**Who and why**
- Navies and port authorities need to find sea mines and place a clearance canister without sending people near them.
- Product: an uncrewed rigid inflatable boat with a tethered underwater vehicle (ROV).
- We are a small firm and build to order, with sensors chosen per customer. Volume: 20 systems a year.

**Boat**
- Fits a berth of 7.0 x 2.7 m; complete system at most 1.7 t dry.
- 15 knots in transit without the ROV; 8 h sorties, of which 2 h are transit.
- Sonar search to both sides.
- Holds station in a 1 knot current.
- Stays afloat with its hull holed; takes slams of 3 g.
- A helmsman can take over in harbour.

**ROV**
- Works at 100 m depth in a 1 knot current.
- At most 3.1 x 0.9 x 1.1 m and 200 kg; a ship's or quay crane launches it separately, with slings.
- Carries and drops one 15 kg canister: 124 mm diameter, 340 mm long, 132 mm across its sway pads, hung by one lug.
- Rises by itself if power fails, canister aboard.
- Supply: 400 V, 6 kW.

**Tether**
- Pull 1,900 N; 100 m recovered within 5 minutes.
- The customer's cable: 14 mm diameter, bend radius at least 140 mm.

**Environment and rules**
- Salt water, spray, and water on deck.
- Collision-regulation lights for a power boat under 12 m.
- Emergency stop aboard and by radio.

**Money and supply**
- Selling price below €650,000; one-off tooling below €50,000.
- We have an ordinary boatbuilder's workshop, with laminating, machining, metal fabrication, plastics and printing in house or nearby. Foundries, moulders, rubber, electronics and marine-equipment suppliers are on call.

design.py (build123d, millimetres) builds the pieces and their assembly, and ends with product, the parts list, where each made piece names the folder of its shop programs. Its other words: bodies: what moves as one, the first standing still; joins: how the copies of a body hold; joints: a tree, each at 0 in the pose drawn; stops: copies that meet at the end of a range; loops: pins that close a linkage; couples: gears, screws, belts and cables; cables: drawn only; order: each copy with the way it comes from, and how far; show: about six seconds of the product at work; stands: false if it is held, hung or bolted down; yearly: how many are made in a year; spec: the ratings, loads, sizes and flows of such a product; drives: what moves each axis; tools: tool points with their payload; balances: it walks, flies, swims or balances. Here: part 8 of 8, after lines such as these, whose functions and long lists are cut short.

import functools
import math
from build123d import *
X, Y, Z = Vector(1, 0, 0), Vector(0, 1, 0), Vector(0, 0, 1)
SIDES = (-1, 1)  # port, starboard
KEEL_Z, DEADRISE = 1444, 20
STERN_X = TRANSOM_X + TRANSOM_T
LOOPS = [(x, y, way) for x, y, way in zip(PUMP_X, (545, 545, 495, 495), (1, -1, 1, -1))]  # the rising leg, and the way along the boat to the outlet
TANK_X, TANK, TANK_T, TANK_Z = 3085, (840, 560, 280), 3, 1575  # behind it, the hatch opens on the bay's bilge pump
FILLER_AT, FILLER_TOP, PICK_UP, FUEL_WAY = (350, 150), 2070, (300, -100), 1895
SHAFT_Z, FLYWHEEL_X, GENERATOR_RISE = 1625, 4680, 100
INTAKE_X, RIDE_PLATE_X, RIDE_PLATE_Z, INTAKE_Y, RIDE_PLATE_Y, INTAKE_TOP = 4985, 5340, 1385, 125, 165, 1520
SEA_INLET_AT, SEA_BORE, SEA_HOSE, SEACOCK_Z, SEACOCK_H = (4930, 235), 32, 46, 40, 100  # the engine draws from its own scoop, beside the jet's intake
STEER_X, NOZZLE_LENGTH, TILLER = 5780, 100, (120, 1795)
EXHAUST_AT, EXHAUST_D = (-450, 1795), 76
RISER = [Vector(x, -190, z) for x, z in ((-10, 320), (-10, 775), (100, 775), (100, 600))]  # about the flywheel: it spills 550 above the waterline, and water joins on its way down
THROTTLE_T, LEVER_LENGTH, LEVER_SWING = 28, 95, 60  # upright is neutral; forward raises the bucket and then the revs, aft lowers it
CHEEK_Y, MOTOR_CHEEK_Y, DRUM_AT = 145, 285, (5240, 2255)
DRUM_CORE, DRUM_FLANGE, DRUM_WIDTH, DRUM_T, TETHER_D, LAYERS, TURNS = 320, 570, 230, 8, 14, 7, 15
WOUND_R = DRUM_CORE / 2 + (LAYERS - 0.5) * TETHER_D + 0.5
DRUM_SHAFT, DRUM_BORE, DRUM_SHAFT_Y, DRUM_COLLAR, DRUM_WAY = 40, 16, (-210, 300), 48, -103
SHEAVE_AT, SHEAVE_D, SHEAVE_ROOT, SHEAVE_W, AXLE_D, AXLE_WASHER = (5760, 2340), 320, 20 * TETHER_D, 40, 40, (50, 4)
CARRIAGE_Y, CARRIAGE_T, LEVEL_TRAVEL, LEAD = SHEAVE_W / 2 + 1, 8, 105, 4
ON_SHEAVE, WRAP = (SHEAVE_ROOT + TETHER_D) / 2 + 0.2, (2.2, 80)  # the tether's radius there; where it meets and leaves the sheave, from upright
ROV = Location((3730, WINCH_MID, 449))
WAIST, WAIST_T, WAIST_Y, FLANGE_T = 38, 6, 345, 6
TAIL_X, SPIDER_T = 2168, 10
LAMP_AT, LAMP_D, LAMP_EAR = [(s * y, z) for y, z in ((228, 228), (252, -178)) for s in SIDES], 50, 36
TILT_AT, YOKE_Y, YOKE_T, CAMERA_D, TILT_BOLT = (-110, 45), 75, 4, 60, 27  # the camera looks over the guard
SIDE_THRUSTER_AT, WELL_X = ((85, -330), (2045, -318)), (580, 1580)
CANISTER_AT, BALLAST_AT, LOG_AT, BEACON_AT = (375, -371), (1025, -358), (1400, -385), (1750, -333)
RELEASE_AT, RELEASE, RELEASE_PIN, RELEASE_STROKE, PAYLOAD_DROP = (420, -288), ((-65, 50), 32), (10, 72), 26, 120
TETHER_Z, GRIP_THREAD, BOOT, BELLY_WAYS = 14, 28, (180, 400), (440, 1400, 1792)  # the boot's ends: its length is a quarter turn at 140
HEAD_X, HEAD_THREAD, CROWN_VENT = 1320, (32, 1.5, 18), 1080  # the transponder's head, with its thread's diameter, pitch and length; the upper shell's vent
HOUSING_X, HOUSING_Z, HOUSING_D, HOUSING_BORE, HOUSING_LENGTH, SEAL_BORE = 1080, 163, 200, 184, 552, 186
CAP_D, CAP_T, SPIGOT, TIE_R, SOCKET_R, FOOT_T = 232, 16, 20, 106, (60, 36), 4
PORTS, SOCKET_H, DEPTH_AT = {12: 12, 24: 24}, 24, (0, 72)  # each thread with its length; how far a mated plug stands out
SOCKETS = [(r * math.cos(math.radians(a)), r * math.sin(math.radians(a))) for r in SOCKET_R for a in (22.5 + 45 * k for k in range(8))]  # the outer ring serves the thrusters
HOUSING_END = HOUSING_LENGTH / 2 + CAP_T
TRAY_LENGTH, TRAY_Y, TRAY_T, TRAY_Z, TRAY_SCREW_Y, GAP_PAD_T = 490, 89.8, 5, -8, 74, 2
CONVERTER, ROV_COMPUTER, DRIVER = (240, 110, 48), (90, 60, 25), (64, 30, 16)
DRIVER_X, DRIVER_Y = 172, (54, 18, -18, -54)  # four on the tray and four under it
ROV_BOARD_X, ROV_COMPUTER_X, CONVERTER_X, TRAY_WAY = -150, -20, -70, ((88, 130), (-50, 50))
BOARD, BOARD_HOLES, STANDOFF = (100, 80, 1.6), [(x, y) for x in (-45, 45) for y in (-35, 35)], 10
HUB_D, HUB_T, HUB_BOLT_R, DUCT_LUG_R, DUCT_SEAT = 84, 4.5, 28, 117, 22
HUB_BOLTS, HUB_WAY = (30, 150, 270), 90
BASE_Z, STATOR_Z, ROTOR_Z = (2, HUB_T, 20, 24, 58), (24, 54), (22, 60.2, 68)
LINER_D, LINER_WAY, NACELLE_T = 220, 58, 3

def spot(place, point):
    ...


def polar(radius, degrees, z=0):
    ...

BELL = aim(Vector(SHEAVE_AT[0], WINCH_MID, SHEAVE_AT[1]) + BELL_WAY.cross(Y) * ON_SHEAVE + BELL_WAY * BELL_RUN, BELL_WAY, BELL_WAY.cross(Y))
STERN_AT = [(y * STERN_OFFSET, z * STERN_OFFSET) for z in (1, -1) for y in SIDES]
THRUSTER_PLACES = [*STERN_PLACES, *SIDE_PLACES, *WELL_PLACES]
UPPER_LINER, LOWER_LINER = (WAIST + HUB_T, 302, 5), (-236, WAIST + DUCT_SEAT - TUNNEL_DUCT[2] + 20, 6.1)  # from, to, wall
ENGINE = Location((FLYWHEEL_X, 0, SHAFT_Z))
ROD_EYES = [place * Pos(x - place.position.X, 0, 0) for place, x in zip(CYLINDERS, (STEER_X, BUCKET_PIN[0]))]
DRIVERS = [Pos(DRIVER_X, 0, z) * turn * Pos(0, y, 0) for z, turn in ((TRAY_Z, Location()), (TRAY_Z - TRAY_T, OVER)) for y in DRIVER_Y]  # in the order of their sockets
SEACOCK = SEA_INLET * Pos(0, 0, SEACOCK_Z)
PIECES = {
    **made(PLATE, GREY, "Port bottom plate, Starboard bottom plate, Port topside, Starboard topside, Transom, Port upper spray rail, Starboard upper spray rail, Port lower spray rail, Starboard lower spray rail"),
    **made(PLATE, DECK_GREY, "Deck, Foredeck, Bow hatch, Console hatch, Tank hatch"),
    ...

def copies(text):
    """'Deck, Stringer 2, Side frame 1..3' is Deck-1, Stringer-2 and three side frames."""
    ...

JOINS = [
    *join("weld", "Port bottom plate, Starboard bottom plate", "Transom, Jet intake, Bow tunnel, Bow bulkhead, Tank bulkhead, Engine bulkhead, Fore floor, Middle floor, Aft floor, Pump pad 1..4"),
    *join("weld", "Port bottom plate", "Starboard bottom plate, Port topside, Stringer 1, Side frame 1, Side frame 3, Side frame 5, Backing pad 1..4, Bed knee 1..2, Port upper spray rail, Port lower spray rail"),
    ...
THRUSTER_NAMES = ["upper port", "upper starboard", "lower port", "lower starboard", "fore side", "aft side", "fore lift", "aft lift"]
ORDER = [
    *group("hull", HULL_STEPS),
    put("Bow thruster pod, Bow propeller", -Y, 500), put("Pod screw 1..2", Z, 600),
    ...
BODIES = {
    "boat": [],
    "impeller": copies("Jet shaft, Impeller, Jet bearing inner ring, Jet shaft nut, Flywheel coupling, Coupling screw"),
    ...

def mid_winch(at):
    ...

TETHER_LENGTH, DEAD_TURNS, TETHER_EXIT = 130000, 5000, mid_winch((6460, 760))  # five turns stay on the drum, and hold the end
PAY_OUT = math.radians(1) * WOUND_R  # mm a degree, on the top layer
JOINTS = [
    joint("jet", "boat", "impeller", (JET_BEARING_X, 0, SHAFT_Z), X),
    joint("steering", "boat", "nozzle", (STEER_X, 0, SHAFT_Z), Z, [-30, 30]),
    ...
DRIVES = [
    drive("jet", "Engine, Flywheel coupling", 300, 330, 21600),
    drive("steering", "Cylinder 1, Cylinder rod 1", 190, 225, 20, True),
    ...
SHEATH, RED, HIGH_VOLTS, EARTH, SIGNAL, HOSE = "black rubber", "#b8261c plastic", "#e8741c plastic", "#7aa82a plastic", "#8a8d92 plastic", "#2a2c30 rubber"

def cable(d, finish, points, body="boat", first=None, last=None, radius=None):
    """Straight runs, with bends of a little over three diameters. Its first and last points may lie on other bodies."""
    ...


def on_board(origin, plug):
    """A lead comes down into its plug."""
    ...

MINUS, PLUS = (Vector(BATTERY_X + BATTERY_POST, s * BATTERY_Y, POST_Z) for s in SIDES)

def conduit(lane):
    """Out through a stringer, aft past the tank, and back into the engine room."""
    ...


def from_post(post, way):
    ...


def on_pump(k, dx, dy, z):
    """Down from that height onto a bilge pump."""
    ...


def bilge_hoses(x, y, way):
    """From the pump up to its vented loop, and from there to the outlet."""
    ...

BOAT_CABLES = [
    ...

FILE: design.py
    cable(5, SHEATH, [*from_post(PLUS, (1, 1.2, 0)), *conduit(4.5), (4200, 290, 1865), (4740, 300, 1865), (4770, 150, 1600), *on_pump(3, 0, 12, 1570)]),
    # fuel, sea water, exhaust and bilge
    *[cable(8, HOSE, [(x, PICK_UP[1] + 6 * s, FUEL_WAY) for x in (TANK_X + PICK_UP[0] + 40, FLYWHEEL_X - 720)]) for s in SIDES],
    cable(SEA_HOSE, HOSE, [*[spot(SEACOCK, Z * (SEACOCK_H + reach)) for reach in (0, 148)], (4595, 100, 1800)]),
    cable(EXHAUST_D, HOSE, [spot(ENGINE, RISER[-1]), spot(ENGINE, RISER[-1] - Z * 405), (5110, -200, 1812), (5460, EXHAUST_AT[0], 1798), (STERN_X - 60, *EXHAUST_AT)]),
    *[hose for loop in LOOPS for hose in bilge_hoses(*loop)],
]

# The tether, 130 m: 2 x 4 mm2, a twisted pair and an aramid braid. It runs off the top of the drum, over the sheave, through the bell mouth, and down to the ROV's tail


def winding(k):
    """After k quarter turns from the hole in the core."""
    layer, part = divmod(k, 4 * TURNS)
    out = Vector(-1, 0, 0).rotate(Axis.Y, 90 * k)
    return "drum", mid_winch(DRUM_AT) + Y * DRUM_WAY * (1 - part / 2 / TURNS) * (-1) ** layer + out * (WOUND_R - (LAYERS - 1 - layer) * TETHER_D), Y.cross(out)


WINDING = [winding(k) for k in range(4 * int(TURNS * (LAYERS - 0.5)) + 2)]
TAIL = spot(ROV, (TAIL_X + BOOT[1], 0, TETHER_Z))
SHEAVE_CORNER = mid_winch(SHEAVE_AT) + (Z * ON_SHEAVE / math.cos(math.radians(WRAP[1] - WRAP[0]) / 2)).rotate(Axis.Y, sum(WRAP) / 2)
OVER_STERN = cable(TETHER_D, SHEATH, [WINDING[-1][1], WINDING[-1][1] + X * 26, SHEAVE_CORNER, spot(BELL, Z * 48), *map(mid_winch, ((6305, 1840), (6400, 1300))), TETHER_EXIT + Z * 80, TETHER_EXIT],
                   radius=[200, ON_SHEAVE, ON_SHEAVE, 150, 800, 600])
INTO_TAIL = cable(TETHER_D, SHEATH, [TETHER_EXIT - Z * 140, mid_winch((TETHER_EXIT.X, TAIL.Z)), TAIL], "rov", radius=145)
TETHER = [
    cable(10, HIGH_VOLTS, [mid_winch(DRUM_AT) + (0, DRUM_SHAFT_Y[1] + 60, 3), mid_winch(DRUM_AT) + (2, DRUM_WAY, 0), WINDING[0][1]], "drum"),
    {**OVER_STERN, "through": WINDING},
    {**OVER_STERN, "through": OVER_STERN["through"] + INTO_TAIL["through"]},
]


# In the ROV, in its own coordinates


def rov_cable(d, finish, points, **more):
    return cable(d, finish, [spot(ROV, point) for point in points], "rov", **more)


def at_cap(k, reach):
    """On a socket's axis, that far aft of the end of the tube."""
    return Vector(HOUSING_X + HOUSING_LENGTH / 2 + reach, SOCKETS[k][0], HOUSING_Z + SOCKETS[k][1])


def to_waist(k, y, z):
    """From a plug, down the slot behind the cap, and across the waist to a lane."""
    turn = at_cap(k, 88 if SOCKETS[k][1] > 0 else 70)
    return [at_cap(k, CAP_T + SOCKET_H), turn, (turn.X, turn.Y, z), (turn.X, y, z)]


def into_motor(k, reach=28):
    return [spot(THRUSTER_PLACES[k], polar(HUB_BOLT_R, HUB_WAY, z)) for z in (-reach, STATOR_Z[0])]


def into_well(end, motor):
    hole = Vector(WELL_X[end > 0] - end * (LINER_D / 2 + 12), 0, UPPER_LINER[0] + LINER_WAY)
    return [hole, *into_motor(motor, hole.Z - WAIST - DUCT_SEAT)]


def to_stern(k, motor):
    y, z = STERN_AT[motor][0], math.copysign(10, STERN_AT[motor][1])
    return [*to_waist(k, y, z), (TAIL_X + SPIDER_T - 28, y, z), *into_motor(motor)]


def to_lamp(y, z):
    return [(100, y * 0.85, math.copysign(60, z)), (146, y * 0.9, math.copysign(120, z)), (146, y, z), (125, y, z)]


def to_belly(x, top):
    return [(x, 0, -170), (x, 0, top)]


def in_housing(*points):
    return [Vector(point) + Vector(HOUSING_X, 0, HOUSING_Z) for point in points]


def on_driver(k, *points):
    return in_housing(*[spot(DRIVERS[k], point) for point in points])


ROV_BOARD, COMPUTER_TOP = in_housing((ROV_BOARD_X, 0, TRAY_Z + STANDOFF), (ROV_COMPUTER_X, 0, TRAY_Z + ROV_COMPUTER[2]))
CONVERTER_END, DRIVER_END, PORT_END = CONVERTER_X + CONVERTER[0] / 2, DRIVER[0] / 2, HOUSING_END - PORTS[24]


def from_cap(k):
    """Inside: in from a socket of the inner ring, and up over the drivers."""
    turn = at_cap(k, -SPIGOT - (10 if SOCKETS[k][1] > 0 else 16))
    return [at_cap(k, CAP_T - PORTS[12]), turn, (turn.X, turn.Y, HOUSING_Z + 64 + SOCKETS[k][1] / 6)]


def down_onto(top, height):
    return [top + Z * height, top]


def from_converter(x, y, z, top):
    """Out of its end, and up through the tray."""
    return in_housing((CONVERTER_END, y, z), (x, y, z), (x, y, top))


ROV_CABLES = [
    rov_cable(10, HIGH_VOLTS, [(TAIL_X + BOOT[1], 0, TETHER_Z), (1725, 0, TETHER_Z), (1700, 125, 22), (1500, 125, 22), (1436, 60, 16), (1436, 0, 16), (1436, 0, HOUSING_Z), (HOUSING_X + HOUSING_END + 30, 0, HOUSING_Z)]),
    # thrusters
    *[rov_cable(6, SHEATH, to_stern(k, motor)) for motor, k in enumerate((3, 0, 4, 7))],
    rov_cable(6, SHEATH, [*to_waist(1, -175, -22), (85, -175, -12), (85, -175, -200), *into_motor(4)]),
    rov_cable(6, SHEATH, [*to_waist(2, -135, 0), (1750, -135, 0), (1900, -85, 0), (2146, -85, 0), (2146, -85, -150), (2100, -125, -228), *into_motor(5)]),
    rov_cable(6, SHEATH, [*to_waist(6, 118, -20), (730, 118, -20), (730, 0, 10), (730, 0, UPPER_LINER[0] + LINER_WAY - 4), *into_well(-1, 6)]),
    rov_cable(6, SHEATH, [at_cap(5, CAP_T + SOCKET_H), at_cap(5, 56), *into_well(1, 7)]),
    # nose
    rov_cable(5, SHEATH, [*to_waist(10, -130, -14), (300, -130, 10), (160, -30, 10), (70, -30, 10), (70, -20, 160), (-40, -20, 190), (-105, -50, 170), (-32, -50, 105), (-32, 0, TILT_AT[1]), (TILT_AT[0] + 55, 0, TILT_AT[1])], last="camera"),
    rov_cable(5, SHEATH, [*to_waist(8, 165, 2), (75, 165, 10), (75, 165, 98), (-35, 160, 105), (-70, 135, TILT_AT[1] + 100), (TILT_AT[0], 124, TILT_AT[1] + 100), (TILT_AT[0], 124, TILT_AT[1] + 75)]),
    rov_cable(6, SHEATH, [*to_waist(9, 130, -6), (300, 130, 0), (160, 0, 0), (108, 0, 0), (108, 0, 360), (85, 0, 360)]),
    *[rov_cable(5, SHEATH, [*to_waist(k, y * 0.85, 20), (100, y * 0.85, 20), *to_lamp(y, z)]) for k, (y, z) in zip((11, 15), LAMP_AT)],
    *[rov_cable(5, SHEATH, [*to_lamp(y + math.copysign(7, y), z)[::-1], *to_lamp(*lower)]) for (y, z), lower in zip(LAMP_AT, LAMP_AT[2:])],
    # belly
    rov_cable(5, SHEATH, [*to_waist(12, -145, -2), (278, -145, -14), (278, -100, -70), (400, -80, -110), *to_belly(BELLY_WAYS[0], RELEASE_AT[1] + RELEASE[1] / 2)]),
    rov_cable(5, SHEATH, [*to_waist(13, -70, -20), (1300, -70, -20), (1300, -50, -80), *to_belly(BELLY_WAYS[1], LOG_AT[1] + 50)]),
    rov_cable(5, SHEATH, [*to_waist(14, 135, -2), (1720, 135, -4), (1840, 40, -4), (1840, 20, -80), *to_belly(BELLY_WAYS[2], BEACON_AT[1] + 24)]),
    rov_cable(4, SHEATH, [(HEAD_X, 0, 311), (HEAD_X, 0, 292), (1440, 100, 270), (1440, 100, -14), (1490, 142, -14), (1720, 142, -14), (1852, 48, -14), (1852, 20, -80),
                          *to_belly(BELLY_WAYS[2] + 6, BEACON_AT[1] + 24)]),
    # inside the pressure housing: 2 x 2.5 mm2 to the converter, 2 x 1.5 mm2 to each driver, 3 x 1.5 mm2 from it
    rov_cable(8, HIGH_VOLTS, in_housing((PORT_END, 0, 0), (240, 0, 0), (215, 0, 18), (110, 0, 18), (110, 0, -42), (CONVERTER_END, 0, -42))),
    *[rov_cable(6, SHEATH, [at_cap(k, CAP_T - PORTS[12]), at_cap(k, -SPIGOT - 14), *on_driver(k, (DRIVER_END + 14, 0, 8), (DRIVER_END, 0, 8))]) for k in range(8)],
    *[rov_cable(5, RED, [*from_converter(106, 0.6 * y, -36, 28), *on_driver(k, (-12, 0, 36), (-12, 0, DRIVER[2]))]) for k, y in enumerate(DRIVER_Y)],
    *[rov_cable(5, RED, [*in_housing((CONVERTER_END, -0.6 * y, -49), (110, -0.6 * y, -49)), *on_driver(k, (-12, 0, 36), (-12, 0, DRIVER[2]))]) for k, y in enumerate(DRIVER_Y, 4)],
    *[rov_cable(1.5, SIGNAL, [*[at + X * 2.5 * (k - 3.5) for at in on_board(ROV_BOARD, "pulses")[::-1]], *on_driver(k, (5, -8, 46), (5, -8, DRIVER[2]))]) for k in range(4)],
    *[rov_cable(1.5, SIGNAL, [*[at + X * 2.5 * (k - 3.5) for at in on_board(ROV_BOARD, "pulses")[::-1]], *in_housing((124, -0.83 * y, 42), (124, -0.83 * y, -21), (DRIVER_X - DRIVER_END, -0.83 * y, -21))])
      for k, y in enumerate(DRIVER_Y, 4)],
    rov_cable(4, RED, [*from_converter(95, -22, -28, 50), *on_board(ROV_BOARD, "supply")]),
    rov_cable(3, RED, [*from_converter(95, 22, -28, 35), *down_onto(COMPUTER_TOP + Vector(34, 16, 0), 18)]),
    rov_cable(2, SIGNAL, [*from_cap(8), *[at + Y * 4 for at in on_board(ROV_BOARD, "bus")]]),
    rov_cable(3, SIGNAL, [*on_board(ROV_BOARD, "bus")[::-1], *down_onto(COMPUTER_TOP - Vector(34, 5, 0), 25)]),
    rov_cable(3, SIGNAL, [*in_housing((PORT_END, 6, 5), (244, 6, 5), (220, 6, 50)), *down_onto(COMPUTER_TOP + Vector(34, 5, 0), 30)]),
    rov_cable(2, SIGNAL, [*in_housing((PORT_END, *DEPTH_AT), (-60, *DEPTH_AT)), *on_board(ROV_BOARD, "sensors")]),
    *[rov_cable(3, SIGNAL, [*from_cap(k), *down_onto(COMPUTER_TOP + Vector(14 * n - 21, math.copysign(15, SOCKETS[k][0]), 0), 34)]) for n, k in enumerate((10, 9, 13, 14))],
    *[rov_cable(3, RED, [*from_cap(k), *[at + X * 5 * (n - 1.5) for at in on_board(ROV_BOARD, "outputs")]]) for n, k in enumerate((11, 15, 12, 8))],
]
CABLES = [*TETHER, *BOAT_CABLES, *ROV_CABLES]


def spin(turns):
    return {f"{name} thruster": 360 * turns for name in THRUSTER_NAMES}


product = {
    "name": "Mine-clearing uncrewed boat with tethered ROV",
    "yearly": 20,
    "pieces": PIECES,
    "bodies": BODIES,
    "joins": JOINS,
    "joints": JOINTS,
    "drives": DRIVES,
    "stops": [{"joint": "level wind", "at": s * LEVEL_TRAVEL, "between": copies(f"Guide bush, {name} stop")} for s, name in zip(SIDES, ("Short", "Long"))]
    + [{"joint": "throttle", "at": s * LEVER_SWING, "between": copies("Throttle lever, Throttle")} for s in SIDES],
    "loops": [{"between": ["steering rod", "nozzle"], "at": ROD_EYES[0].position, "axis": Z}, {"between": ["bucket rod", "bucket"], "at": ROD_EYES[1].position, "axis": Y}],
    "couples": [
        {"follows": "winch motor", "drive": "drum", "between": copies("Small sprocket, Chain wheel"), "belt": "Chain-1"},
        {"follows": "lead screw", "drive": "level wind", "ratio": -360 / LEAD, "between": copies("Lead screw, Lead nut")},
        {"follows": "tether", "drive": "drum", "ratio": PAY_OUT, "drum": "Drum flange-1"}],
    "cables": CABLES,
    "order": ORDER,
    "tools": [{"on": "Payload release-1", "at": spot(ROV, (CANISTER_AT[0], 0, CANISTER_AT[1])), "payload_kg": 15}],  # the canister; with it the ROV floats by 1.5 kg
    "balances": True,
    "stands": False,
    "show": [
        {"move": {"jet": 1080, "bucket": -30, "steering": 28, "helm": 160, "throttle": 45, "bow thruster": 720}, "seconds": 1.2},
        {"move": {"jet": 1800, "steering": 0, "helm": 0, "throttle": -25, "bucket": 38, "bow thruster": 1440}, "seconds": 1.2},
        {"move": {"drum": 200, "sheave": 340, "level wind": 90, "camera tilt": -60, "throttle": 0, "bucket": 0, **spin(3)}, "seconds": 2},
        {"light": True, "seconds": 0.4},
        {"move": {"release": RELEASE_STROKE, **spin(4)}, "seconds": 0.8},
        {"move": {"drop": PAYLOAD_DROP}, "seconds": 0.6},
        {"move": {"drum": 0, "sheave": 0, "level wind": 0, "camera tilt": 0, **spin(6)}, "seconds": 1.8}],
    "spec": {
        "grams": 1430000,
        "size": [6310, 2430, 4770], "volts": 400, "watts": 6000,
        "loads": [{"joint": "drum", "newton_metres": 490}, {"on": "Tether grip-1", "newtons": 1900, "way": X}],
        "flows": [{"of": "water", "bar": 3, "in": (RIDE_PLATE_X - 120, 27, KEEL_Z + 20), "out": (STEER_X + NOZZLE_LENGTH - 20, 0, SHAFT_Z), "bore": 20}]},
}
